We hire out cleaning machines to seaside towns and resorts, where they stand in salt and sand and meet a new crew every week.
We want a tracked, driverless robot that clears litter from beaches, 100 a year.

1. Clean at least 3,000 m² an hour, before turns and overlaps.
2. Take litter from the surface and the top 10 mm of sand, from cigarette ends 8 mm thick to bottles 90 mm across. Leave the sand on the beach.
3. Carry 40 kg of stones, shells, glass and wet weed. One person must be able to empty it without lifting the container.
4. Run for 4 hours on one charge at an average draw of 2.8 kW. It must be a 48 V machine and recharge within 8 hours from our chargers, which give 58 V and 60 A.
5. Climb loose sand ramps of 20 degrees, empty or full. Average ground pressure must stay below 40 kPa.
6. Travel at 8 km/h on firm sand when not cleaning.
7. Fit our trailers: bed 3.0 m by 1.6 m, load 1,000 kg. We lash down and winch with 2 t shackles, and a machine without power must still roll.
8. Follow a mapped area alone, or be driven by radio. It needs a stop button on each side. Powered parts within reach must keep the finger gaps of ISO 13854.
9. Stand rain, salt spray, blown sand, a garden hose and air at 40 °C.
10. Cutting edges, tracks and wheels must be replaceable from outside with hand tools.
11. Purchase price no more than €45,000 each at this volume.

**Design reasoning**

**What the beach asks of the machine**

1. **Strip and pull.** At 3 km/h, 3,000 m²/h needs a strip 1.0 m wide. I choose a 1,210 mm blade, because the tracks measure 1,232 mm over their edges and it then cleans nearly all of their marks. I design for 850 kg, 40 kg of litter and an estimated 1 kN of blade drag. With rolling resistance at 0.15 of the weight:
   - level cleaning takes 0.15 × 890 × 9.81 + 1,000 = 2.3 kN
   - a 20° ramp, blade raised, takes 890 × 9.81 × (sin 20° + 0.15 cos 20°) = 4.2 kN

2. **Sifter behind, on a lift.** A sifter in front meets litter before the tracks press it down, but the tracks then rut the clean strip. A towed one would need a lift of its own for travel and emptying. I carry it behind on a 200 mm lift. The whole machine is 2,600 mm long.

**Letting a bottle reach the blade**

3. **High belly, raised motors.** Bottles must pass under the hull. A 130 mm motor in line with the sprocket, whose axis is 115 mm up, would hang to 50 mm. A spur stage lifts each motor by 90 mm, so the belly lies at 130 mm. Only two narrow gearbox sumps and the bumper tubes beside the tracks reach down to 68 mm.

4. **Belts.** Two stock rubber belts, 180 mm wide with 739 mm on the ground, give 850 × 9.81 / (2 × 0.18 × 0.739) = 31 kPa. At the trailer's 1,000 kg limit they would still give 37 kPa.

5. **Drives.** Each side has a 3 kW servo motor and a 20:1 gearbox, rated at 180 N·m. At the sprocket's 76.4 mm pitch radius, the pair pulls 4.7 kN against the 4.2 needed. The rating holds to 150 rpm, or 4.3 km/h. Field weakening takes the motor on to 6,250 rpm, or 9 km/h, so no gearshift is needed.

6. **Sprocket bearings.** A gearbox output shouldn't carry the belt, so each shaft has two 32008 tapered rollers of its own. The peak belt pull is 300 / 0.0764 = 3.9 kN. It acts 68 mm outside the outer bearing's middle and bends the 40 mm shaft by 270 N·m, or 43 MPa. Torsion, belt pretension and ground load come on top.

7. **Wheels.** Each of the 14 stations has two iron wheels on a live axle, with sealed bearings behind triple-lip seals. The seals run on hardened stainless sleeves, because sand would groove a soft axle. At 2,400 spoked wheels a year, a sand-casting pattern pays.

**Holding a shallow cut on uneven sand**

8. **Floating arms.** With a rigid sifter, a 3° pitch of the robot would move the blade by 958 × sin 3° = 50 mm. The sifter therefore trails on arms that can ride up 18°, and its own wheels set the depth. Two top links, whose pins are clamped anywhere along 40 mm of travel, adjust it. The working setting cuts about 16 mm.

9. **Lift.** About 250 kg rides on it with a full bin and sand on the screen.
   - The overhang is roughly 1.5 kN·m, and the actuator, 45 mm ahead of the columns, adds 0.2. Bushes 255 mm apart turn this into 6.7 kN at each level, and 2.0 kN of friction at 0.15.
   - With 2.5 kN of weight, the actuator needs 4.5 kN and gives 6.
   - Its self-locking screw holds the load without power.
   - That screw would also leave the blade in the sand when power fails, so the actuator has a spindle for a hand crank, which moves it 2 mm a turn. It is rated at 72 W out of 200 W, or 36%, so 4.5 kN takes 4,500 × 0.002 / (2π × 0.36) = 4.0 N·m, or 40 N on a 100 mm crank. The 188 mm from working height to the top take 94 turns.

**Parting litter from sand**

10. **Blade and throat.** The blade is 6 mm wear steel at 32°, held by 14 screws. The throat above it is 118 mm, which leaves about 102 mm over the sand.

11. **Shaken screen.** A chain conveyor would put many sliding joints in the sand. I hang a stainless screen on four rockers with bonded rubber bushes, in which nothing slides. The mesh openings are 6 × 52 mm. Toothed combs keep cans from rolling back down the 22° slope.

12. **Throw.** The drive turns at 3000 / 7 = 429 rpm, and the linkage moves the screen about 18.6 mm each way. That is 37 m/s², or 20 m/s² square to the mesh, about twice what lifts litter off it.

13. **Jammed stones.** A 3 mm shear pin drives the eccentric. It breaks at 2 × 7.07 mm² × 373 MPa × 12.5 mm = 66 N·m, below the drive's 75 N·m peak. As 373 MPa is about the least that this steel bears in shear, samples of each batch must be shown to break below 424 MPa, where the pin would outlast the drive.

14. **Bin.** It is aluminium because it hangs furthest back. A trapdoor under it opens when one hook is swung aside, so nobody lifts the bin.

**Keeping the nose down**

15. **Ballast that works.** The raised sifter pulls the centre of mass back. The 116 kg battery lies under the bonnet, and the wall ahead of it is 50 mm steel: 0.146 m² × 0.05 × 7,850 = 57 kg. This wall also ties the hull's sides and shields the battery.

**Power, control and price**

16. **Energy.** Four hours at 2.8 kW use 11.2 of the battery's 14.3 kWh. Charging 280 Ah at 60 A takes 4.7 hours.

17. **Guidance and stopping.** A computer reads a lidar, a dual-antenna satellite receiver and three cameras. Two stop buttons and the radio's stop open a safety relay, which cuts the drives and closes spring brakes. Each brake could hold 20 × 20 / 0.0764 = 5.2 kN at its belt, but its gearbox is good for only 3.9 kN. The full robot needs 3.0 kN on 20°, shared by two belts.

18. **Price.** Stainless bodywork would resist salt better. The price aim decides for powder-coated mild steel, cut and folded without dedicated tools, with stainless kept mainly for the screen and the seal sleeves. Belts, motors, gearboxes, battery, sensors, actuator and sealed electronics are bought; the controller board is our own.

19. **Cables.** Three cables cross to the sifter, two low and one over the hitch. Hood, spine and rear shell each unplug at one keyed connector, except for the rear shell's charging leads, which end at the charge box.

**Making**

- Hull, track frames, mast and sifter frame: mostly S235 plate and tube, laser cut or sawn, then welded. Wheel hubs and slide tubes are bored after welding, which would distort finished seats.
- Bow wall: flame cut.
- Bodywork: 2 and 3 mm DC01, laser cut or punched, then folded or rolled.
- Track wheels: ductile iron, sand cast and turned.
- Sprockets: 42CrMo4, laser cut, broached soft, hardened, bore ground.
- Blade: laser cut, edge ground.
- Bin: 5052 sheet, folded and welded.

**Assembly and service**

1. Weld the hull and add the bumper tubes.
2. Screw on each track unit, lower its gear motor into the hull, and fit the sprocket unit from outside. Add belt and cover.
3. Fit battery, electronics deck and body hoop.
4. Bolt on mast, carriage and arms.
5. Fit rear shell, hood, fenders and spine.
6. Build the sifter aside and pin it on.

Blade, belts, outer wheels and sprocket units come off from outside. For an inner wheel, the track unit comes off by six screws behind its cover.

**Check against the brief**

- Area: 1.21 m × 3,000 m/h = 3,630 m²/h by width and speed. The screen must pass about 26 kg of sand a second, or 94 t/h through 0.6 m² of mesh. Handbook rates for 6 mm openings lie far lower, so the rate is **missed**. Even a 10 mm cut at 3,000 m²/h brings 48 t/h, still too much for this mesh, so a larger screen must be worked out, then tested, above all in wet sand.
- Depth: met on level sand, 16 mm. Over bumps, to be tested.
- Litter size: bottles, met by the throat (102 mm). Cigarette ends can't fall through the 6 mm mesh, but whether they climb it between the combs, or slip back through the gap under the ramp, is to be tested. Straws can slip through lengthways, and litter under the tracks is pressed down before the blade arrives.
- Payload: met for litter of at least 1.2 kg a litre, as the bin holds only about 33 litres to the top of its soft lip. Wet weed alone fills it sooner. The buyer must say whether lighter loads of weed will do, as a longer bin would weigh down the tail.
- Emptying: met without lifting, but litter beside the trapdoor must be raked in. At the working depth setting the trapdoor meets the ground at about 50 of its 75 degrees, so the bin empties onto a sheet, not into a tray.
- Running time: capacity met; the 2.8 kW draw is to be tested. Charging: met, 4.7 hours.
- Slope: empty, met by estimate on the ramp itself; it rears at 26°. **Missed** at a sharp foot: the raised castors are 126 mm up and 1,459 mm behind the last road wheel, so they touch where the ground bends by 5°, and the arms' float is used up at about 9°. Steeper ramps need a long, rounded foot. For a sharp 20° foot, powered top links must tip the sifter up by about 21°, which swings castors and blade back to about 1,500 and 740 mm behind the last road wheel. The castors must then stand 1,500 × tan 20° = 546 mm up, and the blade's edge, now at about 140, 740 × tan 20° = 269 mm, so the lift must reach higher too; strokes, cables, cost and spilling are to be worked out. Full with its nose uphill, **missed**: it rears at about 16°, and earlier with sand on the screen. Full, it must take steeper ramps nose downhill, with the screen shaken clear before lifting. The nose needs more ballast, sized with the sifter tipped up and sand on the screen; the 4.7 kN pull leaves about 100 kg for all additions and that sand, and whether this is enough is to be worked out. Belt grip is to be tested.
- Ground pressure: average met, 33 kPa with a full bin. With the sifter raised, the peak under the rear wheels is about 90 kPa empty and 165 kPa full.
- Travel speed: met, 9 km/h.
- Trailer: size and mass met, 2,600 × 1,400 mm and 850 kg. The low tail needs a loading ramp of no more than about 9°. Four eyes with 30 mm holes fit the shackles; the strength of eyes and welds under 2 t, also pulled sideways, is still to be worked out.
- Rolling without power: met once its hand crank is added. One lever frees both brakes, and if power fails while it cleans, a hand crank lifts the blade out of the sand. With the isolator off, the crank goes onto the actuator's spindle from the left, behind the fender. This crank isn't in the model yet: it must be 620 mm long, so that it turns outside the fender, and travel with the trailer's shackles.
- Guidance, by map and by radio: to be tested. **Missed** near people: lidar and cameras aren't part of the stop circuit, so the strip must be closed to people until that risk is assessed. Safety-rated outdoor scanners must watch all round and stop the tracks through a channel of their own that resets when people have left, as whoever presses the safety relay's reset stands in their view. Their range follows from the stopping distance, they raise the price, and whether they see someone lying on uneven sand is to be tested.
- Stop buttons: met, one each side. Finger gaps: 25 mm at both ends of the lift; hitch and shaken screen are still to be assessed. **Missed** at the tracks: the belts close to nothing on sprockets and wheels, so all these nips need guards that still shed sand, whose shape is to be worked out and tested; the scanners must also stop the screen while anyone can reach it.
- Weather and heat: to be tested. Chipped paint will rust and needs touching up.
- Wear parts: met, though inner wheels take longer.
- Price: not costed. Quotes for 100 a year, with every change called for in this list, must be added up against the €45,000 before release. Folded mild steel, stock belts and bought drives serve it.
- The screen motor's cable has only about 28 mm to spare with lift and arms fully up; check it on the first machine.

**People within reach, a small screen, and a heavy, low tail**

The model that follows has none of the changes called for under area, slope, rolling without power, guidance and finger gaps. The last two hold up any run near people, the first three delivery.

design.py (build123d, millimetres) builds the pieces and their assembly, and ends with product, the parts list, where each made piece names the folder of its shop programs. Its other words: bodies: what moves as one, the first standing still; joins: how the copies of a body hold; joints: a tree, each at 0 in the pose drawn; stops: copies that meet at the end of a range; loops: pins that close a linkage; couples: gears, screws, belts and cables; rolls: how it runs on the floor; cables: drawn only; order: each copy with the way it comes from, and how far; show: about six seconds of the product at work; along: threaded on before the wire is fixed; digs: goes into the ground; carries: the load of its use; yearly: how many are made in a year; spec: the ratings, loads, sizes and flows of such a product; drives: what moves each axis; tools: tool points with their payload. Part 1 of 6:

FILE: design.py
"""Tracked beach cleaning robot: a crawler with a lifting, shaken sand sifter behind it.

x points forward, y to the robot's left; the origin lies on the floor under the middle road wheel.
"""
import math
from collections import defaultdict
from contextlib import contextmanager
from functools import cache
from itertools import combinations

from build123d import *


X, Y, Z = Vector(1, 0, 0), Vector(0, 1, 0), Vector(0, 0, 1)
RIGHT, LEFT = SIDES = (-1, 1)
HAND = {RIGHT: "Right", LEFT: "Left"}
CLEAR = {3: 3.4, 5: 5.5, 6: 6.6, 8: 9, 10: 11, 12: 13.5, 16: 17.5, 20: 20.5}  # clearance holes
COARSE = {3: 0.5, 5: 0.8, 6: 1, 8: 1.25, 10: 1.5, 12: 1.75, 16: 2, 20: 2.5, 22: 1.5}
CLINCH_HOLE, RIVET_HOLE = {5: 6.4, 6: 8.7}, {5: 7, 6: 9, 8: 11}
PANEL_HOLE = 22.3  # IEC 60947-5-1 buttons, and M22 glands
GRIP, LIGHT_GRIP = 0.03, 0.01  # interference of a bearing in its housing; on its shaft (k6), or with thin rings
SHIM = 2  # left between weldments that nest, and packed at assembly
LEAD_HOLE, GROMMET_HOLE, VENT, WEEP = 16, 20, 4, 8  # for cables, and for tubes that are welded shut: indoors, and at their lowest outdoors
FINGER = 25  # left where the lift's parts pass or close, ISO 13854

# Bodywork, by its inner faces
SKIN = 2
BODY_Y, ROOF_Y, ROOF_Z, SHOULDER_Z = 423, 353, 758, 610
SHOULDER_LAG = 17  # the shoulder's corners lie this far behind the roof's
BROW_X, CREST_X, CREST_Z, BONNET_ANGLE = 203, 292, 738, 36.5
NOSE_X, NOSE_R, NOSE_Z, NOSE_SEAM_X, CHIN_ANGLE = 725, 140, 235, 570, 14.5
SEAM_X, SEAM_GAP, SEAM_FOOT = 22, 2, (-34, 520)
TRIM_LENGTH = 88
ROOF_END_X, TAIL_X, TAIL_Z, TAIL_FOOT_Z = -430, -566, 662, 432
WALL_FOOT_Z = 440
LOUVRE_L, LOUVRE_W, LOUVRE_H = 44, 10, 5
BONNET_VENTS = [(195 + 24 * row, side * y) for side in SIDES for y in (205, 270) for row in range(7)]  # down the bonnet, across
WALL_VENTS = [(x, 543 - 20 * row) for x, rows in ((190, 3), (255, 4)) for row in range(rows)]
VENT_SCREW_AT, VENT_SCREW_PITCH = (224, 497), 71.5  # round the left wall's louvres
FAN_Y, FAN_Z, FAN_SIZE, FAN_WINDOW, FAN_PITCH, FAN_DEPTH = 245, 548, 204, 177, 190, 70  # in the tail
HEADLAMP_Y, HEADLAMP_Z, HEADLAMP_D, BEZEL_D, BEZEL_CIRCLE = 200, 349, 108, 132, 120
NOSE_SCREWS = [(y, z) for y in (-80, 80) for z in (-42, 42)]
BEACON_X, BEACON_Y, UNIT_SCREWS = 128, 255, [(-25, 0), (25, 0)]
LATCH_YS, LATCH_SCREWS = (190, 325), [(-42, 0), (42, 0)]
HANDLE_X, HANDLE_Y, HANDLE_SPAN = -55, 258, 100
EYE_X, EYE_Z, EYE_HALF, EYE_FOOT = 693, 500, 56, (468, 525)  # depth camera: pivot, half width, cradle down the bonnet
WING_X, WING_KNEE_X, WING_HEEL_X, WING_TIP_X, WING_Y, WING_HALF, WING_Z, WING_TIP = -362, -455, -515, -680, 320, 118, 838, 14
WING_VENTS = [(-415, 785), (-415, 808)]
WING_STAY_X, WING_STAY_Y, WING_LEAD_X = (-428, -372), 392, -400
STROBE_SCREWS = [(-108, 0), (108, 0)]
GNSS_X, GNSS_Y, REAR_EYE = -605, 395, (-510, 345)
POD_X, POD_Z, POD_LENGTH, POD_HEIGHT, POD_TAPER, POD_DEPTH = -417, 520, 296, 146, 36, 96
POD_DOOR, POD_LATCH_X, POD_DOOR_GAP, POD_DOOR_OPENS = (165, 100), -58, 1.5, 187
POD_TAB = 22
POD_SCREWS = [(x, way * (POD_HEIGHT - POD_TAB) / 2) for x in (-80, 80) for way in (-1, 1)]
STOP_X, KEY_X = -492, -365
DISPLAY_X, DISPLAY_DROP, DISPLAY_SCREWS = -150, 88, [(x, y) for x in (-80, 80) for y in (-35, 35)]
LID_LENGTH, LID_TOP, LID_BOTTOM, LID_HEIGHT, LID_HINGE, LID_HINGE_SPAN, LID_OPENS = 262, 21, 160, 50, (-12, 7), 150, 150
CATCH_Z, CATCH_SCREWS = 572, [(0, -16), (0, 16)]
EAVE_SCREWS = [(DISPLAY_X + x + dx, -338) for x in (-78, 78) for dx in (-14, 14)]  # this and the next two: on the right side only
SHOULDER_SCREWS = [(x, y) for x in (-195, 125) for y in (-50, -118)]
WALL_SCREWS = [(x - 16, 14 + z) for x in (-13, 13) for z in (-13, 13)]
SPINE_HALF, SPINE_TOP_HALF, SPINE_RISE, SPINE_ROUND, SPINE_FACETS = 128, 108, 41, 278, 6
SPINE_END_X, SPINE_TOP_END_X = -425, -385
SPINE_SCREWS = [(SEAM_X + dx, y) for dx in (-14, 14) for y in (-80, 80)]
DOOR_HALF, DOOR_START, DOOR_WALL = 92, 15, 3
DOOR_SCREWS = [(s, y) for s in (45, 270) for y in (-74, 74)]
DOOR_HANDLE_S, CAMERA_S = 338, 92
HATCH_S, HATCH_HALF, HATCH_R, HATCH_SEAL = (32, 310), 58, 12, 6  # under the door
SENSOR_PLATE, RECEIVER_X, RADIO_X = (-82, 95, 96, 8), 48, -42
PEDESTAL_X, PEDESTAL_HALF, PEDESTAL_HEIGHT = (-372, -92), 93, 37
GAUGE_X, BREATHER_X, SPINE_TOP_SCREWS = -228, -116, [(x, y) for x in (120, 160) for y in (-60, 60)]
LIDAR_X, RISER_D, RISER_HEIGHT, RISER_CAP = -210, 150, 44, 4
WHIP_AT, HEIGHT = (-308, 15), 1380
FENDER_Y, FENDER_WIDTH, FENDER_SKIRT, SKIRT_WALL = 425, 200, 50, 3
FENDER_NOSE, FENDER_APEX, FENDER_TAIL_X, FENDER_KNEE_Z, FENDER_TAIL_Z = (632, 314), (48, 531), -543, 337, 220
FENDER_BOLTS = [(-420, 308), (-200, 381), (200, 407), (420, 325)]
FLAP_Z, FLAP_WALL, FLAP_CLAMP, FLAP_SCREW_Z, FLAP_SCREW_YS = (80, 262), 5, 8, 245, (-65, 0, 65)

# Hull
HULL_Y, HULL_WALL, HULL_TOP, HULL_REAR_X, HULL_FRONT_X = 413, 10, 440, -554, 520
FLOOR_WALL, BELLY_Z, GLACIS_X, NOSE_FLOOR_WALL, NOSE_KNEE_X = 6, 130, 605, 8, 636
SUMP_X, SUMP_Y, SUMP_Z, SUMP_R = 370, 354, 74, 20  # a narrow pocket beside each track, for its gearbox, no lower than the bumper tube
DRAIN_HOLE, DRAIN_AT = 12, (430, 84)
BOW_X, BOW_WALL, BOW_TOP, BOW_ARCH, SKID_WALL, SKID_LENGTH = 576, 50, 482, (260, 40), 20, 128
OUTLET_XS, OUTLET_WIDTH, OUTLET_PITCH, OUTLETS = (653, 703), 10, 20, 33
TOW_WALL, TOW_HOLE, TOW_REACH, TOW_FOOT, TOW_YS, TOW_Z = 15, 30, 36, 90, (325, 385), 185
BEAM, BEAM_WALL = 40, 3
DECK_Z, DECK_WALL, DECK_BEAM_XS, DECK_HALF = 370, 8, (-405, 95), 375
DECK_SCREWS = [(x, y) for x in DECK_BEAM_XS for y in (-355, 0, 355)]
STIFFENER_ZS = (180, 420)
BUMPER_Z, BUMPER_LENGTH, BUMPER_WALL, BUMPER_SCREWS = 118, 56, 5, [(557, 93), (557, 143)]
HOOP_WIDTH, HOOP_WALL, HOOP_SCREW_ZS = 50, 8, (395, 425)
BATTERY_X, BATTERY_SIZE, BATTERY_PAD = 368, (400, 680, 235), 3
LEDGE, LEDGE_TOP, BATTERY_FEET = (50, 80, 15), 285, [(x, y) for x in (-175, 175) for y in (-370, 370)]
SHELF_X, SHELF_HALF, SHELF_WALL, SHELF_SCREWS = (215, 445), 245, 8, [(x, y) for x in (235, 425) for y in (-225, 225)]
BULKHEAD_GLANDS, ISOLATOR_AT = {"screen": (-300, 235), "bin": (-235, 370), "lift": (55, 340), "solar": (300, 235)}, (-350, 330)
RELEASE_AT, RELEASE_SCREWS, GROUND_SENSOR_AT = (350, 305), [(0, -34), (0, 34)], (-475, 0)
OUTER_LEADS, HOOD_LEAD = {"screen": 14, "bin": 12, "solar": 8, "lift": 8}, 6  # diameters of the cables that leave the body

# Tracks: rubber belt 180 x 60 x 36
TRACK_Y, TRACK_WIDTH, TRACK_LINKS, CARCASS, TREAD, CORD = 526, 180, 36, 25, 20, 6.4
HORN_IN, HORN_OUT, HORN_HEIGHT = 16, 38, 18
WHEEL_R, WHEEL_WIDTH, WHEEL_Z, WHEEL_PITCH = 58, 32, 103, 147
ROAD_WHEELS = [(k * WHEEL_PITCH, WHEEL_Z) for k in range(-2, 3)]
IDLER, TOP_ROLLER, SPROCKET = (-345, 215), (58, 340), (445, 115)
SPROCKET_R, SPROCKET_TEETH, SPROCKET_WIDTH, SPROCKET_HOLE, TOOTH_HEIGHT = 70, 8, 25, 25, 16
HUB_D, HUB_HALF, WHEEL_BOSS = 60, 45, 21
WHEEL_BEARING, WHEEL_SEAL, BEARING_FLOAT = (20, 47, 14), (28, 7), 0.3  # 6204 and a seal 28 x 47 x 7
WHEEL_O_RING, FLINGER_R, FLINGER_GAP = 1.5, 26, 0.8
FRAME_GAP, FRAME_WALL, COVER_WALL = 64, 8, 5
COVER_SCREWS, COVER_GAP = [(-151, 272), (-170, 168), (0, 172), (163, 170), (332, 161), (151, 282)], 1.5
OUTRIGGER, OUTRIGGERS, FLANGE_WALL = 60, [(55, 205), (205, 205)], 15
FLANGE_BOLTS, KEY_WAY = [(x, z) for x in (-30, 130, 258) for z in (182, 245)], 24  # and the hole for a key to reach each
YOKE_WALL, YOKE_HEIGHT, YOKE_END_X, YOKE_BOLT_X, YOKE_TRAVEL, YOKE_PLAY, JACK_X = 12, 44, -200, -262, (-5, 13), 0.5, -180

# Track drives, measured outward from the hull's face
PLANET_RATIO, DRIVE_DROP, DRIVE_FLANGE, DRIVE_CIRCLE, DRIVE_PILOT = 16, 90, 130, 108, 78
SPUR_WHEEL, SPUR_IDLER, SPUR_PINION, REDUCER_KEEL = 60, 36, 48, 37
SHAFT_D, SHAFT_STUB = 40, 35
TAPER_BEARING, TAPER_SEATS = (40, 68, 19), (-10, 25)  # 32008
HOUSING_END, HOUSING_FLANGE, SEAL_SEAT, SLEEVE_D = 57, 10, 48, 50
SPUR_END, REDUCER_END, MOTOR_FRAME, MOTOR_CIRCLE, MOTOR_LENGTH = -66, -161, 130, 145, 165

# Lift
MAST_WALL, MAST_Y, MAST_TUBE, MAST_PLATE = 10, 110, 50, 15
MAST_BOLTS = [(y, z) for y in (-165, 165) for z in (230, 300, 370)]
COLUMN_X, COLUMN_D, COLUMN_Z = -710, 40, (180, 750)
LIFT_DOWN, LIFT_UP = 90, 110
SLIDER_D, SLIDER_BORE, BUSH_LENGTH, BUSH_FLANGE = 60, 48, 45, 10
WIPER_D, WIPER_SEAT, COLUMN_HOLE = 50, 7.5, 20
CROSS_TUBE, CROSS_TUBE_ZS, CARRIAGE_HALF, ARM_WALL, ARM_HEIGHT = 60, (330, 585), 160, 10, 60
POST_X, POST_TOP, TOWER_X, TOWER_TOP = -820, 585, (-752, -695), 754
TOWER_HOLES = [(-725, 630 + 25 * k) for k in range(5)]
HITCH_PIN, LINK_PIN, STOP_PIN, STOP_PIN_D = (-895, 330), (-790, 728), (-770, 325), 20
ARM_PIVOT, FLOAT, PITCH_TRAVEL = (-722, 470), 18, 40  # degrees that the arms can ride up; travel of the top links' pins
WORK_LIFT, WORK_PITCH = -78, 36
HITCH_BUSH, HITCH_FLANGE, SIDE_PLAY = 28, 4, 0.5
ACTUATOR_X, ACTUATOR_PINS, ACTUATOR_EYE, FORK_PLAY = -665, (207, 695), 26, 2

# Sifter
SIFTER_Y, SIFTER_WALL, SIFTER_X, SIFTER_TOP, SIFTER_MOUTH = 616, 4, -975, 400, 195
LID_SLOPE, SIFTER_LENGTH, LID_END, LID_WALL = 5.5, 575, -565, 3
LID_BEAMS = (-26, -505)  # along the lid
LID_SCREWS = [(x, y) for x in LID_BEAMS for y in (-598, 598)] + [(LID_BEAMS[0], y) for y in (-330, 380)]
SOLAR_PANEL, SOLAR_CELLS = (-468, -240, 590), (4, 14)
SIFTER_POST_Y, SIFTER_POST, LUG_LENGTH, LINK_GUSSET, POST_FOOT_WALL, POST_BOLTS = 150, 198, 170, (70, 135), 5, [(0, -42), (0, 42)]
HITCH_BOLTS = [(dy, 0) for dy in (-38, 38)]
BLADE_TIP, BLADE_ANGLE, BLADE_WIDTH, BLADE_WALL, RAMP_START, RAMP_END, RAMP_WALL = (-958, 36), 32, 150, 6, 40, 210, 4
BLADE_BEVEL, BLADE_LAND = 25, 1
BLADE_SCREWS = [(s, 180 * k) for s in (62, 130) for k in range(-3, 4)]
CHEEK_WALL, CHEEK_SCREWS = 8, [(-1050, 210), (-1010, 210)]
CHEEK_ARM, CHEEK_ARM_HEIGHT, CHEEK_JAW = (-1215, 262), 25, 12
RAMP_BEAM, RAMP_BEAM_S, RAMP_BEAM_LENGTH = (40, 25), 96, 1180
DEFLECTOR_START, DEFLECTOR_HEIGHT, DEFLECTOR_WALL = 105, 50, 4
ROCKER_PIVOTS = [(-1152, 388), (-1430, 415)]
ROCKER_LENGTH, ROCKER_LEAN, ROCKER_KNEE, LINK_WALL, LINK_EYE, LINK_WAIST = 150, 54, (65, 30), 12, 48, 26
PIVOT_BUSH, PIVOT_SLEEVE = (30, 24), (16, 28)  # diameter and length
PIVOT_RAIL, PIVOT_RAIL_DROP, BOSS_D, BOSS_HOLE, BOSS_PROUD = (25, 50), 29, 22, 22.25, 1
ROCK_SHAFT_AT, ROCK_SHAFT_D, ROD_PIN, ROD_WALL = (-1120, 330), 42, (-1055, 363), 15
SCREEN_WALL, SCREEN_START, SCREEN_SLOPE = 6, (-1120, 112), 22
SCREEN_BAR, SCREEN_BARS, SCREEN_SCREW_YS = 25, (30, 203, 419), (-496, -184, 184, 496)
MESH_OPENING, MESH_SLOT, MESH_WIRE, MESH_ROWS, MESH_COLUMNS = 6, 52, 2, 10, 137
COMBS, COMB_PITCH, COMB_ROOT, COMB_TEETH, COMB_TOOTH = 21, 52, 4, 10, (54, 18)
COMB_NOSE = (15, 1.5)  # length and height of the low end under the ramp
THROW, CRANK_D, CRANK_ANGLE, ECCENTRIC_BEARING = 10, 25, 20, (60, 85, 13)  # 6912
SHEAR_PIN, ECCENTRIC_HUB_R, ROD_EYE, RETAINER, RETAINER_CIRCLE = (3, 72), 33, 110, (79, 2), 98
WEIGHT_R, WEIGHT_WALL, WEIGHTS, WEIGHT_LEAD, WEIGHT_SCREWS = 66, 15, 2, 35, [(24, -13), (24, 13)]
SERVO_AT, SERVO_FRAME, SERVO_CIRCLE, SERVO_RATIO, SERVO_PLATE_Y, SERVO_PLATE = (-135, 71), 110, 130, 7, 55, 6  # reducer and bracket
SERVO_RAIL, SERVO_RAIL_Y, GUSSET_Y = (50, 50), 25, 470
BRACKET_SCREWS = [(x, SERVO_RAIL_Y + y) for x in (LID_BEAMS[0], -218) for y in (-13, 13)]
GUARD_X, GUARD_Y, GUARD_HEIGHT, GUARD_SCREWS = (-232, -12), (-70, 146), 140, [(-185, 32), (-85, 32)]
REGULATOR_AT, REGULATOR_SIZE, JUNCTION_AT = (-130, 230), (124, 170, 70), (-265, 400)
BIN_SENSOR_Y, BIN_SENSOR_TILT = -62, 32
BIN_WALL, BIN_SIDE_WALL, BIN_FLOOR_Z, BIN_LIP, BIN_REAR = 3, 5, 203, (-1565, 250), ((-1836, 203), (-1810, 450))
BIN_FRONT, BIN_RIM, BIN_RIM_SCREWS, BIN_LEDGE_DROP, BIN_SEAL = (-1502, 420), 30, [(85, 0), (125, 0)], 60, 26
PAN_XS, PAN_HALF, PAN_Z, PAN_KNEE_X, PAN_LAP, PAN_OPENS = (-1816, -1596), 490, 150, -1720, 6, 75  # the bin's trapdoor
PAN_HINGE_Y, PAN_HINGE_D, KEEPER_D, KEEPER_LENGTH, HOOK_RISE, HOOK_OPENS, HOOK_SCREWS = 380, 16, 12, 40, 60, 60, [(-24, 0), (24, 0)]
PAYLOAD = 40  # kg of stones, shells, glass and wet weed
BIN_SCREWS = [(-1527, z) for z in (267, 330, 393)]
CASTOR_SCREWS = [(x, z) for x in (-1812, -1778) for z in (231, 260)]
SUPPORT_WHEEL, SUPPORT_R, SUPPORT_SLEEVE = (-1488, 165), 82, 70
DOUBLER_WALL, BACKING_BAR = 8, (25, 50)
CASTOR_AT, CASTOR_Z, CASTOR_R, CASTOR_HOLES = (-1775, 555), 140, 42, [(x, y) for x in (-35, 35) for y in (-32, 32)]

# Controller board
BOARD_AT, BOARD_SIZE, BOARD_WALL, BOARD_RISE, BOARD_CORNER, BOARD_PLUG = (-320, 0), (120, 170), 1.6, 10, 3, 8.6
BOARD_HOLES = [(x, y) for x in (-54, 54) for y in (-79, 0, 79)]
BOX_SIZE, BOX_WALL, BOX_LID, BOX_SCREWS = (150, 210, 46), 3, 4, [(x, y) for x in (-67, 67) for y in (-97, 97)]

STEEL, STRONG_STEEL, SHEET = "mild steel S235", "structural steel S355", "steel DC01"
STAINLESS, HARD_STAINLESS, ALUMINIUM = "stainless steel 304", "stainless steel 420", "aluminium 5052-H32"
WHITE, BLACK, ZINC = "#e6e6e2 paint", "black paint", "zinc steel"
FLAKE = "black zinc flake paint"  # ISO 10683, 720 hours in salt spray


# ---------------------------------------------------------------- sketches and features

def facing(point, normal, x_dir=None):
    """The plane through a point that looks along normal."""
    normal = Vector(normal).normalized()
    x_dir = Vector(x_dir) if x_dir is not None else Y if abs(normal.X) > 0.99 else X
    return Plane(Vector(point), x_dir - normal * x_dir.dot(normal), normal)


def polar(radius, angle, centre=(0, 0)):
    return (centre[0] + radius * math.cos(math.radians(angle)), centre[1] + radius * math.sin(math.radians(angle)))


def bolt_circle(d, count, start=0):
    return [polar(d / 2, start + 360 * k / count) for k in range(count)]


def shifted(points, dx=0, dy=0):
    return [(x + dx, y + dy) for x, y in points]


def outline(points):
    """A face through (x, y) corners; a third number rounds that corner."""
    corners, runs = [Vector(p[0], p[1]) for p in points], []
    for k, (corner, point) in enumerate(zip(corners, points)):
        if len(point) == 2 or not point[2]:
            runs.append([corner])
            continue
        back, on = (corners[k - 1] - corner).normalized(), (corners[(k + 1) % len(corners)] - corner).normalized()
        half, r = math.radians(back.get_angle(on)) / 2, point[2]
        runs.append([corner + back * (r / math.tan(half)), corner + (back + on).normalized() * (r / math.sin(half) - r), corner + on * (r / math.tan(half))])
    edges = []
    for run, following in zip(runs, runs[1:] + runs[:1]):
        edges += [Edge.make_three_point_arc(*run)] if len(run) == 3 else []
        edges += [Edge.make_line(run[-1], following[0])] if (run[-1] - following[0]).length > 1e-6 else []
    face = Face(Wire(edges))
    return face if face.normal_at().Z > 0 else -face


def oblong(x0, x1, y0, y1, r=0):
    return [(x0, y0, r), (x1, y0, r), (x1, y1, r), (x0, y1, r)]


def square(size, r=0):
    return oblong(-size / 2, size / 2, -size / 2, size / 2, r)


def strip(points, t, r=None):
    """The section of a bent sheet that lies to the left of a line; r, or a corner's third number, is the inner radius."""
    corners = [Vector(p[0], p[1]) for p in points]
    lefts = [Z.cross(b - a).normalized() for a, b in zip(corners, corners[1:])]
    near, far = [(*points[0][:2], 0)], [(*tuple(corners[0] + lefts[0] * t)[:2], 0)]
    for point, corner, before, after in zip(points[1:], corners[1:], lefts, lefts[1:]):
        inner, turns_left = point[2] if len(point) > 2 else r or t, before.cross(after).Z > 0
        near.append((*point[:2], inner + t * turns_left))
        far.append((*tuple(corner + (before + after) * (t / (1 + before.dot(after))))[:2], inner + t * (not turns_left)))
    return outline([*near, points[-1][:2], tuple(corners[-1] + lefts[-1] * t)[:2], *far[::-1]])


def slot(a, b, width):
    a, b = Vector(*a), Vector(*b)
    along = (b - a).normalized() * (width / 2)
    across = Z.cross(along)
    return outline([(p.X, p.Y, width / 2) for p in (a - along - across, b + along - across, b + along + across, a - along + across)])


def block(x0, x1, y0, y1, z0, z1, r=0, mode=Mode.ADD):
    extrude(Pos(0, 0, z0) * outline(oblong(x0, x1, y0, y1, r)), z1 - z0, dir=Z, mode=mode)


def barrel(d, z0, z1, at=((0, 0),), plane=Plane.XY, mode=Mode.ADD):
    """Round bosses from z0 to z1 above a plane."""
    add([Solid.make_cylinder(d / 2, z1 - z0, Plane(plane.from_local_coords((x, y, z0)), z_dir=plane.z_dir)) for x, y in at], mode=mode)


def bore(d, z0, z1, at=((0, 0),), plane=Plane.XY):
    barrel(d, z0, z1, at, plane, Mode.SUBTRACT)


def pierce(plane, holes, t=SKIN):
    """Holes, as {diameter: centres}, through the wall that lies under a plane."""
    for d, centres in holes.items():
        bore(d, -t, 0, centres, plane)


def spin(profile, mode=Mode.ADD):
    """Revolves (radius, z) corners about z."""
    revolve(Plane.XZ * outline(profile), Axis.Z, mode=mode)


def keyway(shaft, width, depth, z0, z1):
    """A hub's keyway to DIN 6885, toward +x."""
    block(0, shaft / 2 + depth, -width / 2, width / 2, z0, z1, mode=Mode.SUBTRACT)


def keyseat(shaft, width, depth, z0, z1):
    """A shaft's round-ended keyseat to DIN 6885, toward +x."""
    extrude(Plane.YZ.offset(shaft / 2 - depth) * slot((0, z0 + width / 2), (0, z1 - width / 2), width), depth + 1, dir=X, mode=Mode.SUBTRACT)


def louvres(planes):
    """Raises a louvre, open toward -y, at each plane."""
    l, w, h = LOUVRE_L / 2, LOUVRE_W / 2, LOUVRE_H
    a, b, c, d, e, f = (-l, -w, 0), (l, -w, 0), (l, w, 0), (-l, w, 0), (h - l, -w, h), (l - h, -w, h)
    hood = Solid(Shell([facet(*corners) for corners in ((d, c, b, a), (a, b, f, e), (b, c, f), (c, d, e, f), (d, a, e))])).fix()
    add([plane.location * hood for plane in planes])
    add([plane.offset(-SKIN).location * hood for plane in planes], mode=Mode.SUBTRACT)


def facet(*corners):
    return Face(Wire.make_polygon(corners))


def ribbon(a, b):
    return [facet(a[k], a[k + 1], b[k + 1], b[k]) for k in range(len(a) - 1)]


def fold(facets, inside, t=SKIN):
    """Adds a sheet that lies outside a chain of facets, with a bend between each and the next."""
    normals = [f.normal_at() * math.copysign(1, f.normal_at().dot(f.center() - Vector(inside))) for f in facets]
    flats, bends = list(facets), []
    for k, (before, after) in enumerate(zip(normals, normals[1:])):
        hinge, angle = before.cross(after).normalized(), before.get_angle(after)
        corner = min((Vector(v) for v in facets[k].vertices()), key=lambda p: abs((p - facets[k + 1].center()).dot(after)))
        setback, spans = t * math.tan(math.radians(angle / 2)), []
        for i, inward in ((k + 1, hinge.cross(after)), (k, before.cross(hinge))):
            edge = corner + inward * setback
            flats[i] = flats[i].split(Plane(edge, z_dir=inward), Keep.TOP)
            spans.append([(Vector(v) - edge).dot(hinge) for v in flats[i].vertices() if abs((Vector(v) - edge).dot(inward)) < 1e-4])
        a, b = edge + hinge * max(map(min, spans)), edge + hinge * min(map(max, spans))
        bends.append(Solid.revolve(facet(a, b, b + before * t, a + before * t), angle, Axis(edge - before * t, hinge)))
    add([Solid.extrude(f, n * t) for f, n in zip(flats, normals)] + bends)


def plate(points, t, holes=None, windows=(), plane=Plane.XZ):
    """A flat piece, t thick about its plane; holes are {diameter: centres}."""
    with BuildPart() as part:
        with BuildSketch(plane):
            add(outline(points))
            for d, centres in (holes or {}).items():
                with Locations(*centres):
                    Circle(d / 2, mode=Mode.SUBTRACT)
            for window in windows:
                add(window, mode=Mode.SUBTRACT)
        extrude(amount=t / 2, both=True)
    return part.part


def turned(profile):
    with BuildPart() as part:
        spin(profile)
    return part.part


def ring(inner, outer, length):
    return turned([(inner / 2, 0), (outer / 2, 0), (outer / 2, length), (inner / 2, length)])


def box_tube(w, h, wall, length, holes=None, weeps=()):
    """A length of hollow section along y, w wide and h high; holes are in its top wall, and weeps in its bottom wall."""
    with BuildPart() as part:
        with BuildSketch(Plane.XZ):
            RectangleRounded(w, h, 1.5 * wall)
            RectangleRounded(w - 2 * wall, h - 2 * wall, 0.5 * wall, mode=Mode.SUBTRACT)
        extrude(amount=length / 2, both=True)
        pierce(Plane.XY.offset(h / 2), holes or {}, wall)
        for y in weeps:
            bore(WEEP, -h / 2, wall - h / 2, [(0, y)])
    return part.part


def belt_line(wheels, offset=0):
    """The closed line that runs anticlockwise round (centre, radius) wheels, from where it meets the first."""
    ways = [math.degrees(math.atan2(b[1] - a[1], b[0] - a[0]) - math.acos((ra - rb) / math.dist(a, b))) for (a, ra), (b, rb) in zip(wheels, wheels[1:] + wheels[:1])]
    edges = []
    for k, (centre, r) in enumerate(wheels):
        start, wrap, (next_centre, next_r) = ways[k - 1], (ways[k] - ways[k - 1]) % 360, wheels[(k + 1) % len(wheels)]
        edges.append(Edge.make_three_point_arc(*(polar(r + offset, start + wrap * f, centre) for f in (0, 0.5, 1))))
        edges.append(Edge.make_line(polar(r + offset, ways[k], centre), polar(next_r + offset, ways[k], next_centre)))
    return Wire(edges)


# ---------------------------------------------------------------- parts list and order of assembly

pieces, makers, ways_in, places, bodies = {}, {}, {}, defaultdict(list), defaultdict(list, tractor=[])
joins, joints, stops, couples, drives, order = [], [], [], [], [], []
open_steps, open_bodies = [order], ["tractor"]


def listed(name, maker, entry, way_in=None):
    pieces[name], makers[name] = entry, cache(maker)
    ways_in.update({name: way_in} if way_in else {})
    return name


def title(maker):
    return maker.__name__.removeprefix("make_").replace("_", " ").capitalize()


def made(material, finish, **more):
    def enter(maker):
        listed(title(maker), maker, {"folder": maker.__name__.removeprefix("make_"), "material": material, "finish": finish, **more})
        return maker
    return enter


def bought(name, finish=None, grams=None, threads=None, **more):
    def enter(maker):
        entry = {"bought": name, "finish": finish, "grams": grams, "threads": threads, **more}
        listed(title(maker), maker, {word: value for word, value in entry.items() if value})
        return maker
    return enter


def thread(d, z0, z1, at=((0, 0),), male=False, plane=Plane.XY):
    return [{"male": male, "d": d, "pitch": COARSE[d], "from": plane.from_local_coords((x, y, z0)), "to": plane.from_local_coords((x, y, z1))} for x, y in at]


def new_copy(piece, at, body=None):
    places[piece].append(at.location if isinstance(at, Plane) else at)
    copy = f"{piece}-{len(places[piece])}"
    bodies[body or open_bodies[-1]].append(copy)
    return copy


def step(copies, way, travel=None):
    """way is where the copies come from, or a list of moves from their place outward, or the word for how a belt or chain is laid on."""
    travel = travel or ways_in.get(copies[0].rsplit("-", 1)[0], 200)
    open_steps[-1].append({"put": copies, **({"in_place": way} if isinstance(way, str) else {"path": way} if isinstance(way, list) else {"from": way, "travel": travel})})


def put(piece, at=Location(), way=Z, body=None, travel=None, **joined):
    """Fits one copy, which comes from way; a keyword such as weld=[...] joins it to others."""
    copy = new_copy(piece, at, body)
    step([copy], way, travel)
    joins.extend([copy, other, kind] for kind, others in joined.items() for other in others)
    return copy


def put_all(piece, ats, way=Z, body=None, travel=None, **joined):
    """Fits several copies that don't touch each other."""
    copies = [new_copy(piece, at, body) for at in ats]
    step(copies, way, travel)
    joins.extend([copy, other, kind] for copy in copies for kind, others in joined.items() for other in others)
    return copies


def put_unit(parts, at, way=Z):
    """Fits the parts of one bought unit, given as {piece: body}."""
    copies = [new_copy(piece, at, body) for piece, body in parts.items()]
    step(copies, way)
    return copies


def fasten(piece, plane, points=((0, 0),), body=None, **joined):
    """Screws or nuts that bear on a plane."""
    # Each screw and set screw that has no lock nut goes in with thread locker, for which there is no join
    return put_all(piece, [plane.location * Pos(x, y) for x, y in points], plane.z_dir, body, **joined)


def beneath(plane, t=SKIN):
    """The far face of a wall, with the same x and the opposite y."""
    return Plane(plane.origin - plane.z_dir * t, plane.x_dir, -plane.z_dir)


def fasten_beneath(piece, plane, points=((0, 0),), t=SKIN, **joined):
    return fasten(piece, beneath(plane, t), [(x, -y) for x, y in points], **joined)


def at_point(plane, x, y, rise=0):
    return Plane(plane.from_local_coords((x, y, rise)), plane.x_dir, plane.z_dir)


def flank(side, y, x=0, z=0):
    """The plane at y on one side that looks outward."""
    return facing((x, side * y, z), Y * side)


def flanked(side, points):
    """(x, z) places as they lie on a flank."""
    return [(x, -side * z) for x, z in points]


@contextmanager
def group(name, way=Z, travel=600):
    """What is built aside, and then fitted as one."""
    # A weldment is finished and coated before nuts, bearings and units go into it; the order lists them where they lie open
    open_steps.append([])
    yield
    order.append({"group": name, "steps": open_steps.pop()})
    step(["@" + name], way, travel)


@contextmanager
def moving(body):
    open_bodies.append(body)
    yield
    open_bodies.pop()


def hinge(name, on, at, axis=Y, **more):
    """A joint, and the body of the same name that it moves."""
    joints.append({"name": name, "type": "hinge", "on": on, "moves": name, "at": at, "axis": axis, **more})
    return name


def copies(piece):
    shape = makers[piece]()
    return [at * shape for at in places[piece]]


# ---------------------------------------------------------------- standard parts

HEXAGON = {3: (5.5, 2, 2.4), 5: (8, 3.5, 4.7), 6: (10, 4, 5.2), 8: (13, 5.3, 6.8), 10: (16, 6.4, 8.4), 12: (18, 7.5, 10.8), 16: (24, 10, 14.8), 20: (30, 12.5, 18)}  # flats, head, nut
CAP_HEAD = {3: (5.5, 2.5), 5: (8.5, 4), 6: (10, 5), 8: (13, 6), 10: (16, 8), 12: (18, 10)}  # head, key
WASHER, SEAL_WASHER = 2.5, 1
BUTTON_HEAD = {3: (5.7, 1.65, 2), 5: (9.5, 2.75, 3), 6: (10.5, 3.3, 4), 8: (14, 4.4, 5), 10: (17.5, 5.5, 6)}  # head, height, key


def hexagon(flats, z0, z1, mode=Mode.ADD):
    extrude(Pos(0, 0, z0) * outline(bolt_circle(flats / math.cos(math.pi / 6), 6)), z1 - z0, dir=Z, mode=mode)


def shank(d, length):
    return [(d / 2, 0), (d / 2, 0.6 - length), (d / 2 - 0.6, -length), (0, -length)]


def cap_screw(d, length):
    def make():
        head, key = CAP_HEAD[d]
        with BuildPart() as part:
            spin([(0, d), (0.45 * head, d), (head / 2, 0.9 * d), (head / 2, 0), *shank(d, length)])
            hexagon(key, 0.45 * d, d, Mode.SUBTRACT)
        return part.part
    return listed(f"Cap screw M{d}x{length}", make, {"bought": f"ISO4762 M{d}x{length}", "finish": FLAKE}, length + 5)


def button_screw(d, length):
    def make():
        head, height, key = BUTTON_HEAD[d]
        with BuildPart() as part:
            spin([(0, height), (0.21 * head, height), (0.45 * head, 0.4 * height), (head / 2, 0.15 * height), (head / 2, 0), *shank(d, length)])
            hexagon(key, 0.4 * height, height, Mode.SUBTRACT)
        return part.part
    return listed(f"Button screw M{d}x{length}", make, {"bought": f"ISO7380 M{d}x{length}", "finish": "stainless steel"}, length + 5)


def hex_bolt(d, length):
    def make():
        with BuildPart() as part:
            hexagon(HEXAGON[d][0], 0, HEXAGON[d][1])
            spin([(0, 0), *shank(d, length)])
        return part.part
    return listed(f"Bolt M{d}x{length}", make, {"bought": f"ISO4017 M{d}x{length}", "finish": ZINC}, length + 5)


def nut(d, locking=True):
    def make():
        flats, _, height = HEXAGON[d]
        with BuildPart() as part:
            hexagon(flats, 0, height)
            if locking:
                top = height + max(0.3 * d, 1.6)
                spin([(0, height), (0.47 * flats, height), (0.4 * flats, top), (0, top)])
            bore(d, 0, 2 * height)
        return part.part
    return listed(f"{'Lock nut' if locking else 'Nut'} M{d}", make, {"bought": f"{'ISO10511' if locking else 'ISO4032'} M{d}", "finish": ZINC}, 2 * d)


def clinch_nut(d):
    def make():
        outer, height = {5: (8.7, 2), 6: (11, 4)}[d]
        return turned([(d / 2, -0.9), (CLINCH_HOLE[d] / 2, -0.9), (CLINCH_HOLE[d] / 2, 0), (outer / 2, 0), (outer / 2, height), (d / 2, height)])
    return listed(f"Clinch nut M{d}", make, {"bought": f"CLINCH M{d}"}, 10)


def rivet_nut(d):
    r, start, end = RIVET_HOLE[d] / 2, 1 - d, {5: -11, 6: -14, 8: -17}[d]

    def make():
        return turned([(d / 2 + 0.2, 0), (r, 0), (r, end), (d / 2, end), (d / 2, start), (d / 2 + 0.2, start)])
    return listed(f"Rivet nut M{d}", make, {"bought": f"blind rivet nut M{d}, flush head, knurled", "finish": "stainless steel", "material": STAINLESS, "threads": thread(d, start, end)}, 20)


def key(width, height, length, form="A"):
    """A parallel key that lies along z and rises along x from its seat; form A has round ends, form B square ones, drawn at the short limit."""
    def make():
        with BuildPart() as part:
            extrude(Plane.YZ * outline(oblong(-width / 2, width / 2, 0, length - 0.2 * (form == "B"), width / 2 * (form == "A"))), height, dir=X)
        return part.part
    return listed(f"Key {width}x{height}x{length}", make, {"bought": f"parallel key DIN 6885 {form} {width} x {height} x {length}", "material": "steel C45"}, 2 * height)


def set_screw(d, length):
    def make():
        with BuildPart() as part:
            spin([(0, 0), *shank(d, length)])
            hexagon(d / 2, -d / 2, 0, Mode.SUBTRACT)
        return part.part
    return listed(f"Set screw M{d}x{length}", make, {"bought": f"ISO4026 M{d}x{length}", "finish": FLAKE}, length + 5)


@bought("ISO7089 M12", ZINC)
def make_washer():
    return ring(13, 24, WASHER)


@bought("bonded sealing washer M6, stainless with an NBR lip", "stainless steel", material=STAINLESS)
def make_sealing_washer():
    return ring(6.05, 11, SEAL_WASHER)


@bought("panel lock nut M22 x 1.5", "nickel", 8, thread(22, 0, 5), material="brass C360")
def make_panel_nut():
    with BuildPart() as part:
        hexagon(27, 0, 5)
        bore(22, 0, 5)
    return part.part


@bought("weld nut M22 x 1.5", WHITE, threads=thread(22, 0, 7), material=STEEL)
def make_weld_nut():
    with BuildPart() as part:
        hexagon(30, 0, 7)
        bore(22, 0, 7)
    return part.part


def weld_nut(d):
    flats, height = {12: (19, 10), 20: (30, 16)}[d]

    def make():
        with BuildPart() as part:
            hexagon(flats, 0, height)
            bore(d, 0, height)
        return part.part
    return listed(f"Weld nut M{d}", make, {"bought": f"hexagon weld nut M{d}", "finish": WHITE, "material": STEEL, "threads": thread(d, 0, height)}, 2 * height)


def grommet(d):
    r = GROMMET_HOLE / 2
    return turned([(d / 2, 2), (r + 1.5, 2, 1), (r + 1.5, 0), (r, 0), (r, -SKIN), (r + 3, -SKIN), (r + 3, -SKIN - 2, 1), (d / 2, -SKIN - 2)])


@bought("cable grommet for a 20 hole in 2 sheet, bore 14", "black rubber", material="rubber EPDM")
def make_grommet():
    return grommet(14)


@bought(f"sealing grommet for a 20 hole in 2 sheet, closed on {HOOD_LEAD}", "black rubber", material="rubber EPDM")
def make_sealing_grommet():
    return grommet(HOOD_LEAD)


def panel_mounted(parts, plane, t=SKIN):
    """A unit that goes through a 22.3 hole, with its nut behind."""
    fitted = put_unit(dict.fromkeys(parts), plane, plane.z_dir)
    put("Panel nut", beneath(plane, t), -plane.z_dir, travel=42)
    return fitted


def trim_screws(screw, d, plane, points):
    """Screws through a skin, with nuts behind it."""
    fasten(screw(d, 10), plane, points)
    fasten_beneath(nut(d, False), plane, points, travel=40)


# ---------------------------------------------------------------- hood

INSIDE = (0, 0, 400)
DOWN_BONNET = Vector(math.cos(math.radians(BONNET_ANGLE)), 0, -math.sin(math.radians(BONNET_ANGLE)))
BONNET = facing(Vector(CREST_X, 0, CREST_Z), DOWN_BONNET.cross(Y)).offset(SKIN)
BROW = facing(((BROW_X + CREST_X) / 2, 0, (ROOF_Z + CREST_Z) / 2), (ROOF_Z - CREST_Z, 0, CREST_X - BROW_X)).offset(SKIN)
ROOF = Plane.XY.offset(ROOF_Z + SKIN)
NOSE = facing((NOSE_X + SKIN, 0, HEADLAMP_Z), X)
HOOD_X, SHELL_X = SEAM_X + SEAM_GAP / 2, SEAM_X - SEAM_GAP / 2
HOOD_LINE = [Vector(HOOD_X, 0, ROOF_Z), Vector(BROW_X, 0, ROOF_Z), Vector(CREST_X, 0, CREST_Z), Vector(CREST_X, 0, CREST_Z) + DOWN_BONNET * 600]
BEZEL_SCREWS = bolt_circle(BEZEL_CIRCLE, 4)
LATCH_PLACES = [(SEAM_X, side * y) for side in SIDES for y in LATCH_YS]
EYE_LEAD_S = EYE_FOOT[0] - 15


def eave(point, side):
    return point + Y * (side * ROOF_Y)


def shoulder(point, side):
    return point + Vector(-SHOULDER_LAG, side * BODY_Y, SHOULDER_Z - ROOF_Z)


def shoulder_plane(side, x):
    """The outer face of the bevel between roof and wall; its y runs up the slope."""
    return facing((x, side * ROOF_Y, ROOF_Z), (0, side * (ROOF_Z - SHOULDER_Z), BODY_Y - ROOF_Y), X * -side).offset(SKIN)


def wall_plane(side, x, z):
    return facing((x, side * (BODY_Y + SKIN), z), Y * side, X * -side)


def within_nose(face):
    plan = outline([(0, -BODY_Y - 0.001), (NOSE_X, -BODY_Y - 0.001, NOSE_R), (NOSE_X, BODY_Y + 0.001, NOSE_R), (0, BODY_Y + 0.001)])
    return face.intersect(Solid.extrude(plan, Z * ROOF_Z)).faces()[0]


def bonnet_vents():
    return [facing(BONNET.from_local_coords(place), BONNET.z_dir, Y) for place in BONNET_VENTS]


def wall_vents(side):
    return [wall_plane(side, x, z) for x, z in WALL_VENTS]


def hatch_corners(grow=0):
    return oblong(HATCH_S[0] - grow, HATCH_S[1] + grow, -HATCH_HALF - grow, HATCH_HALF + grow, HATCH_R + grow)


@made(SHEET, WHITE)
def make_hood_top(vented=True):
    facets = [facet(eave(a, RIGHT), eave(b, RIGHT), eave(b, LEFT), eave(a, LEFT)) for a, b in zip(HOOD_LINE, HOOD_LINE[1:])]
    with BuildPart() as part:
        fold([*facets[:2], within_nose(facets[2])], INSIDE)
        pierce(ROOF, {CLEAR[6]: SPINE_SCREWS[2:], CLINCH_HOLE[5]: shifted(LATCH_PLACES, LATCH_SCREWS[1][0]),
                      CLEAR[5]: [p for side in SIDES for p in shifted(UNIT_SCREWS, BEACON_X, side * BEACON_Y)],
                      LEAD_HOLE: [(BEACON_X, side * BEACON_Y) for side in SIDES]})
        pierce(BONNET, {CLINCH_HOLE[6]: DOOR_SCREWS, GROMMET_HOLE: [(EYE_LEAD_S, 0)]})
        extrude(BONNET * outline([corner[:2] for corner in hatch_corners(-4)]), -SKIN, mode=Mode.SUBTRACT)
        if vented:
            louvres(bonnet_vents())
    return part.part


COLLAR_HEIGHT = SPINE_RISE + SKIN - HATCH_SEAL


@made(SHEET, WHITE)
def make_hatch_collar():
    """Two make the shaft from the spine's door to the covers' connectors, and keep the rain out"""
    half = (HATCH_S[1] - HATCH_S[0]) / 2
    with BuildPart() as part:
        extrude(strip([(-half, 0), (-half, HATCH_HALF), (half, HATCH_HALF), (half, 0)], SKIN, HATCH_R), COLLAR_HEIGHT, dir=Z)
    return part.part


@bought("push-on bulb seal for 2 sheet, 8 high, joined to a ring", "black rubber", material="rubber EPDM")
def make_hatch_seal():
    """Drawn as the door squeezes it"""
    with BuildPart() as part:
        extrude(Pos(0, 0, -8) * outline(hatch_corners(SKIN + 1.5)), 8 + HATCH_SEAL, dir=Z)
        extrude(outline(hatch_corners(-1.5)), 8, both=True, mode=Mode.SUBTRACT)
        extrude(outline(hatch_corners(SKIN - 0.3)) - outline(hatch_corners(0.3)), 8, dir=-Z, mode=Mode.SUBTRACT)
    return part.part


def hood_cheek(side):
    facets = [facet(eave(a, side), eave(b, side), shoulder(b, side), shoulder(a, side)) for a, b in zip(HOOD_LINE, HOOD_LINE[1:])]
    with BuildPart() as part:
        fold([*facets[:2], within_nose(facets[2])], INSIDE)
    return part.part


@made(SHEET, WHITE)
def make_right_hood_cheek():
    return hood_cheek(RIGHT)


@made(SHEET, WHITE)
def make_left_hood_cheek():
    return hood_cheek(LEFT)


@made(SHEET, WHITE)
def make_shoulder_trim():
    """Doubles the hood's edge at the seam."""
    drop = math.hypot(ROOF_Z - SHOULDER_Z, BODY_Y - ROOF_Y)
    return plate([(0, 0), (TRIM_LENGTH, 0), (TRIM_LENGTH - SHOULDER_LAG, -drop), (-SHOULDER_LAG, -drop)], SKIN, plane=Plane.XY)


VENT_FACE = wall_plane(LEFT, *VENT_SCREW_AT)
VENT_SCREWS = [(x * VENT_SCREW_PITCH / 2, y * VENT_SCREW_PITCH / 2) for x, y in ((-1, -1), (-1, 1), (1, 1))]


def hood_wall(side, vented):
    top = [shoulder(point, side) for point in HOOD_LINE[:3]]
    top.append(top[2] + DOWN_BONNET * ((NOSE_SEAM_X - top[2].X) / DOWN_BONNET.X))
    seam_x = SEAM_FOOT[0] + SEAM_GAP / 2
    foot = [(NOSE_SEAM_X, NOSE_Z), (470, NOSE_Z), (seam_x, WALL_FOOT_Z - 5), (seam_x, SEAM_FOOT[1])]
    with BuildPart() as part:
        fold([facet(*top, *((x, side * BODY_Y, z) for x, z in foot))], INSIDE)
        pierce(flank(side, BODY_Y + SKIN), {CLEAR[8]: flanked(side, FENDER_BOLTS[2:])})
        if side == LEFT:
            pierce(VENT_FACE, {CLEAR[5]: VENT_SCREWS})
        if vented:
            louvres(wall_vents(side))
    return part.part


@made(SHEET, WHITE)
def make_right_hood_wall(vented=True):
    return hood_wall(RIGHT, vented)


@made(SHEET, WHITE)
def make_left_hood_wall(vented=True):
    return hood_wall(LEFT, vented)

@made(SHEET, WHITE)
def make_nose():
    plan = outline([(NOSE_SEAM_X, -BODY_Y), (NOSE_X, -BODY_Y, NOSE_R), (NOSE_X, BODY_Y, NOSE_R), (NOSE_SEAM_X, BODY_Y)])
    room = Solid.extrude(plan, Z * ROOF_Z).split(BONNET.offset(-SKIN), Keep.BOTTOM)
    room = room.split(Plane((NOSE_SEAM_X, 0, NOSE_Z), z_dir=Z.rotate(Axis.Y, -CHIN_ANGLE)), Keep.TOP)
    for side in SIDES:
        top = eave(HOOD_LINE[2], side)
        room = room.split(Plane(top, z_dir=(shoulder(HOOD_LINE[2], side) - top).cross(DOWN_BONNET) * -side), Keep.BOTTOM)
    walls = [f for f in room.faces() if abs(f.normal_at().Z) < 1e-6 and f.normal_at().X > -0.5]
    with BuildPart() as part:
        thicken(walls, SKIN)
        for side in SIDES:
            pierce(at_point(NOSE, side * HEADLAMP_Y, 0), {HEADLAMP_D: [(0, 0)], CLEAR[5]: BEZEL_SCREWS})
        pierce(NOSE, {CLEAR[3]: NOSE_SCREWS})
    return part.part


@made(SHEET, WHITE)
def make_headlamp_bezel():
    with BuildPart() as part:
        barrel(BEZEL_D, 0, SKIN)
        pierce(Plane.XY.offset(SKIN), {HEADLAMP_D: [(0, 0)], CLEAR[5]: BEZEL_SCREWS})
    return part.part


HEADLAMP = "LED headlamp 4 inch, 24 V 18 W"


@bought(HEADLAMP, "chrome", 420)
def make_headlamp_reflector():
    with BuildPart() as part:
        spin([(0, -44), (18, -44), (36, -30), (48, -12), (51, -3), (57, -3), (57, 0), (64.5, 0), (64.5, -9), (54, -9), (42, -36), (20, -52), (0, -52)])
        barrel(14, -44, -22)
        bore(CLEAR[5], -9, 0, BEZEL_SCREWS)
    return part.part


@bought(HEADLAMP, "clear", 70)
def make_headlamp_lens():
    return turned([(0, 7), (30, 5.5, 100), (51, 0), (51, -3), (57, -3), (57, 0), (53, 0), (53, 3), (30, 8.5, 100), (0, 10)])


BEACON = "amber LED beacon, 24 V 5 W"


@bought(BEACON, "white plastic", 160, thread(5, 0, 12, UNIT_SCREWS))
def make_beacon_base():
    with BuildPart() as part:
        spin([(0, 0), (39, 0), (38, 40), (0, 40)])
        barrel(22, 40, 95)
        bore(5, 0, 12, UNIT_SCREWS)
    return part.part


@bought(BEACON, "#ff7a10 plastic", 90)
def make_beacon_lens():
    with BuildPart() as part:
        spin([(35, 40), (41, 40), (41, 52), (39, 54), (37, 130, 9), (0, 137), (0, 134), (34, 127, 7)])
        barrel(4, 58, 118, bolt_circle(74, 12))
    return part.part


@made(SHEET, WHITE)
def make_eye_cradle():
    """Holds the depth camera upright on the bonnet."""
    rear, front = (BONNET.from_local_coords((s, 0, SKIN)) for s in EYE_FOOT)
    cheeks = [facet(*(p + Y * (side * EYE_HALF) for p in (rear, front, Vector(EYE_X + 20, 0, EYE_Z + 16), Vector(EYE_X - 12, 0, EYE_Z + 22)))) for side in SIDES]
    base = facet(rear - Y * EYE_HALF, front - Y * EYE_HALF, front + Y * EYE_HALF, rear + Y * EYE_HALF)
    with BuildPart() as part:
        fold([cheeks[0], base, cheeks[1]], (EYE_X, 0, EYE_Z))
        for side in SIDES:
            pierce(flank(side, EYE_HALF + SKIN, EYE_X, EYE_Z), {CLEAR[8]: [(0, 0)]})
    return part.part


EYE = "depth camera with laser range finder, 12 V 6 W"


@bought(EYE, "#b4b8b8 paint", 520, [t for side in SIDES for t in thread(8, 0, -14, plane=flank(side, EYE_HALF))])
def make_eye_case():
    with BuildPart() as part:
        extrude(Plane.XZ * outline([(-20, -14, 5), (22, -36, 5), (22, 26), (26, 30), (24, 74, 8), (-22, 74, 8)]), EYE_HALF, both=True)
        block(12, 28, -22, 22, 32, 75, mode=Mode.SUBTRACT)
        bore(30, 16, 24, [(0, 2)], Plane.YZ)
        for side in SIDES:
            bore(8, -14, 0, plane=flank(side, EYE_HALF))
    return part.part


@bought(EYE, "black plastic", 25)
def make_eye_window():
    with BuildPart() as part:
        extrude(Plane.XZ * outline([(12, 32), (26, 32), (24, 74, 8), (12, 74)]), 22, both=True)
    return part.part


@bought("stainless toggle latch with keeper", "stainless steel", 70)
def make_hood_latch():
    # Its lever, hook and keeper are drawn shut and as one
    with BuildPart() as part:
        block(-52, 52, -11, 11, 0, 2, 4)
        extrude(Plane.XZ * outline([(-32, 2), (32, 2), (30, 7), (10, 8), (-8, 16, 6), (-32, 9)]), 8, both=True)
        bore(CLEAR[5], 0, 2, LATCH_SCREWS)
    return part.part


# ---------------------------------------------------------------- rear shell

TAIL_Y = ROOF_Y + (BODY_Y - ROOF_Y) * (ROOF_Z - TAIL_Z) / (ROOF_Z - SHOULDER_Z)
DISPLAY = shoulder_plane(LEFT, DISPLAY_X)
HANDLE_FEET = [(0, -HANDLE_SPAN / 2), (0, HANDLE_SPAN / 2)]
WALL_UNIT_SCREWS, POD_LEAD = [(-32, 0), (32, 0)], (POD_X - 85, POD_Z - 35)
WALL_UNIT_HOLES = {46: [(0, 0)], CLEAR[5]: WALL_UNIT_SCREWS}
SOCKET = wall_plane(LEFT, POD_X, POD_Z)
FANS = [facing((TAIL_X - SKIN, side * FAN_Y, FAN_Z), -X, -Y) for side in SIDES]
FAN_SCREWS, FAN_RIM, FAN_MAT = [(x * FAN_PITCH / 2, y * FAN_PITCH / 2) for x in (-1, 1) for y in (-1, 1)], 4, 14


def pod_lead(side):
    return wall_plane(side, *POD_LEAD)


def roof_window(grow=0):
    return outline(oblong(PEDESTAL_X[0] + 25 - grow, grow - 30, -80 - grow, 80 + grow, 15 + grow))


@made(SHEET, WHITE)
def make_shell_roof():
    def across(x, y, z):
        return [(x, -y, z), (x, y, z)]
    front, ridge, knee = across(SHELL_X, ROOF_Y, ROOF_Z), across(ROOF_END_X, ROOF_Y, ROOF_Z), across(TAIL_X, TAIL_Y, TAIL_Z)
    wide, foot = across(TAIL_X, BODY_Y, SHOULDER_Z), across(TAIL_X, BODY_Y, TAIL_FOOT_Z)
    with BuildPart() as part:
        fold([facet(*front, *ridge[::-1]), facet(*ridge, *knee[::-1]), facet(*knee, wide[1], *foot[::-1], wide[0])], INSIDE)
        pierce(ROOF, {CLEAR[6]: SPINE_SCREWS[:2], CLINCH_HOLE[5]: shifted(LATCH_PLACES, LATCH_SCREWS[0][0]),
                      CLEAR[5]: EAVE_SCREWS + [p for side in SIDES for p in shifted(HANDLE_FEET, HANDLE_X, side * HANDLE_Y)],
                      GROMMET_HOLE: [(WING_LEAD_X, side * WING_Y) for side in SIDES]})
        extrude(ROOF * roof_window(), -SKIN, mode=Mode.SUBTRACT)
        for fan in FANS:
            extrude(fan * outline(square(FAN_WINDOW, 3)), -SKIN, mode=Mode.SUBTRACT)
            pierce(fan, {CLINCH_HOLE[5]: FAN_SCREWS})
    return part.part


FILTER_FAN = "filter fan 204 x 204 for a 177 window, IP55, 24 V 15 W, blows 130 m3/h in through its mat"


@bought(FILTER_FAN, "#c8c8c4 plastic", 620)
def make_fan():
    """Blows over the drives, then under the battery past the track motors, and out through the nose's floor"""
    # Its rotor is drawn as one with the frame
    body, funnel, rotor = FAN_WINDOW / 2 - 0.5, -FAN_MAT - 16, 38 - FAN_DEPTH
    with BuildPart() as part:
        extrude(outline(square(FAN_SIZE, 4)), FAN_RIM, dir=Z)
        block(-body, body, -body, body, funnel, 0, 3)
        block(-60, 60, -60, 60, -FAN_DEPTH, funnel, 5)
        extrude(Pos(0, 0, funnel + 3) * outline(square(FAN_WINDOW - 15)), 60, dir=Z, mode=Mode.SUBTRACT)
        extrude(Pos(0, 0, -FAN_MAT) * outline(square(FAN_WINDOW - 7)), 60, dir=Z, mode=Mode.SUBTRACT)
        bore(116, -FAN_DEPTH, 0)
        barrel(46, -FAN_DEPTH + 4, rotor - 4)
        with Locations((0, 0, rotor - 19)), PolarLocations(40, 7):
            Box(38, 30, 2, rotation=(40, 0, 0))
        bore(CLEAR[5], 0, FAN_RIM, FAN_SCREWS)
    return part.part


@bought(FILTER_FAN, "white plastic", 15, material="foam")
def make_filter_mat():
    with BuildPart() as part:
        extrude(outline(square(FAN_WINDOW - 7)), FAN_MAT, dir=-Z)
    return part.part


@bought(FILTER_FAN, "#c8c8c4 plastic", 140)
def make_fan_grille():
    """Snaps off for the mat to be washed; its slats shed the rain."""
    inner, depth = FAN_WINDOW - 13, 14
    with BuildPart() as part:
        extrude(outline(square(FAN_WINDOW - 7)) - outline(square(inner)), depth, dir=Z)
        with Locations((0, 0, depth / 2)), GridLocations(0, 13, 1, 12):
            Box(inner, 1.5, depth + 2, rotation=(40, 0, 0))
    return part.part


@bought("edge trim for 2 sheet with a 6 high lip, joined to a ring", "black rubber", material="rubber EPDM")
def make_window_trim():
    """Guards the cables, and keeps out the rain that runs under the spine"""
    with BuildPart() as part:
        for grow, z0, z1 in ((3, -SKIN - 2, -SKIN), (0, -SKIN, 0), (1.5, 0, 6)):
            extrude(Pos(0, 0, z0) * roof_window(grow), z1 - z0, dir=Z)
        extrude(roof_window(-3), 6, both=True, mode=Mode.SUBTRACT)
    return part.part


def shell_side(side):
    top = Vector(SHELL_X, 0, ROOF_Z)
    seam_x = SEAM_FOOT[0] - SEAM_GAP / 2
    corner = (TAIL_X, side * BODY_Y, SHOULDER_Z)
    foot = [(TAIL_X, 250), (-400, 285), (-200, 358), (seam_x, WALL_FOOT_Z), (seam_x, SEAM_FOOT[1])]
    with BuildPart() as part:
        fold([facet(eave(top, side), (ROOF_END_X, side * ROOF_Y, ROOF_Z), (TAIL_X, side * TAIL_Y, TAIL_Z), corner, shoulder(top, side)),
              facet(shoulder(top, side), corner, *((x, side * BODY_Y, z) for x, z in foot))], INSIDE)
        pierce(flank(side, BODY_Y + SKIN), {CLEAR[8]: flanked(side, FENDER_BOLTS[:2])})
        pierce(pod_lead(side), {GROMMET_HOLE: [(0, 0)]})
        pierce(wall_plane(side, POD_X, POD_Z), {CLEAR[6]: POD_SCREWS})
        pierce(wall_plane(side, DISPLAY_X, CATCH_Z), {CLEAR[5]: CATCH_SCREWS} if side == LEFT else {CLEAR[3]: WALL_SCREWS})
        if side == RIGHT:
            pierce(shoulder_plane(RIGHT, DISPLAY_X), {CLEAR[3]: SHOULDER_SCREWS})
        else:
            pierce(SOCKET, WALL_UNIT_HOLES)
            pierce(at_point(DISPLAY, 0, -DISPLAY_DROP), {CLEAR[5]: DISPLAY_SCREWS, LEAD_HOLE: [(0, 0)]})
            pierce(DISPLAY, {CLEAR[5]: [p for way in (-1, 1) for p in shifted(HINGE_SCREWS, way * LID_HINGE_SPAN / 2)]})
    return part.part


@made(SHEET, WHITE)
def make_right_shell_side():
    return shell_side(RIGHT)


@made(SHEET, WHITE)
def make_left_shell_side():
    return shell_side(LEFT)
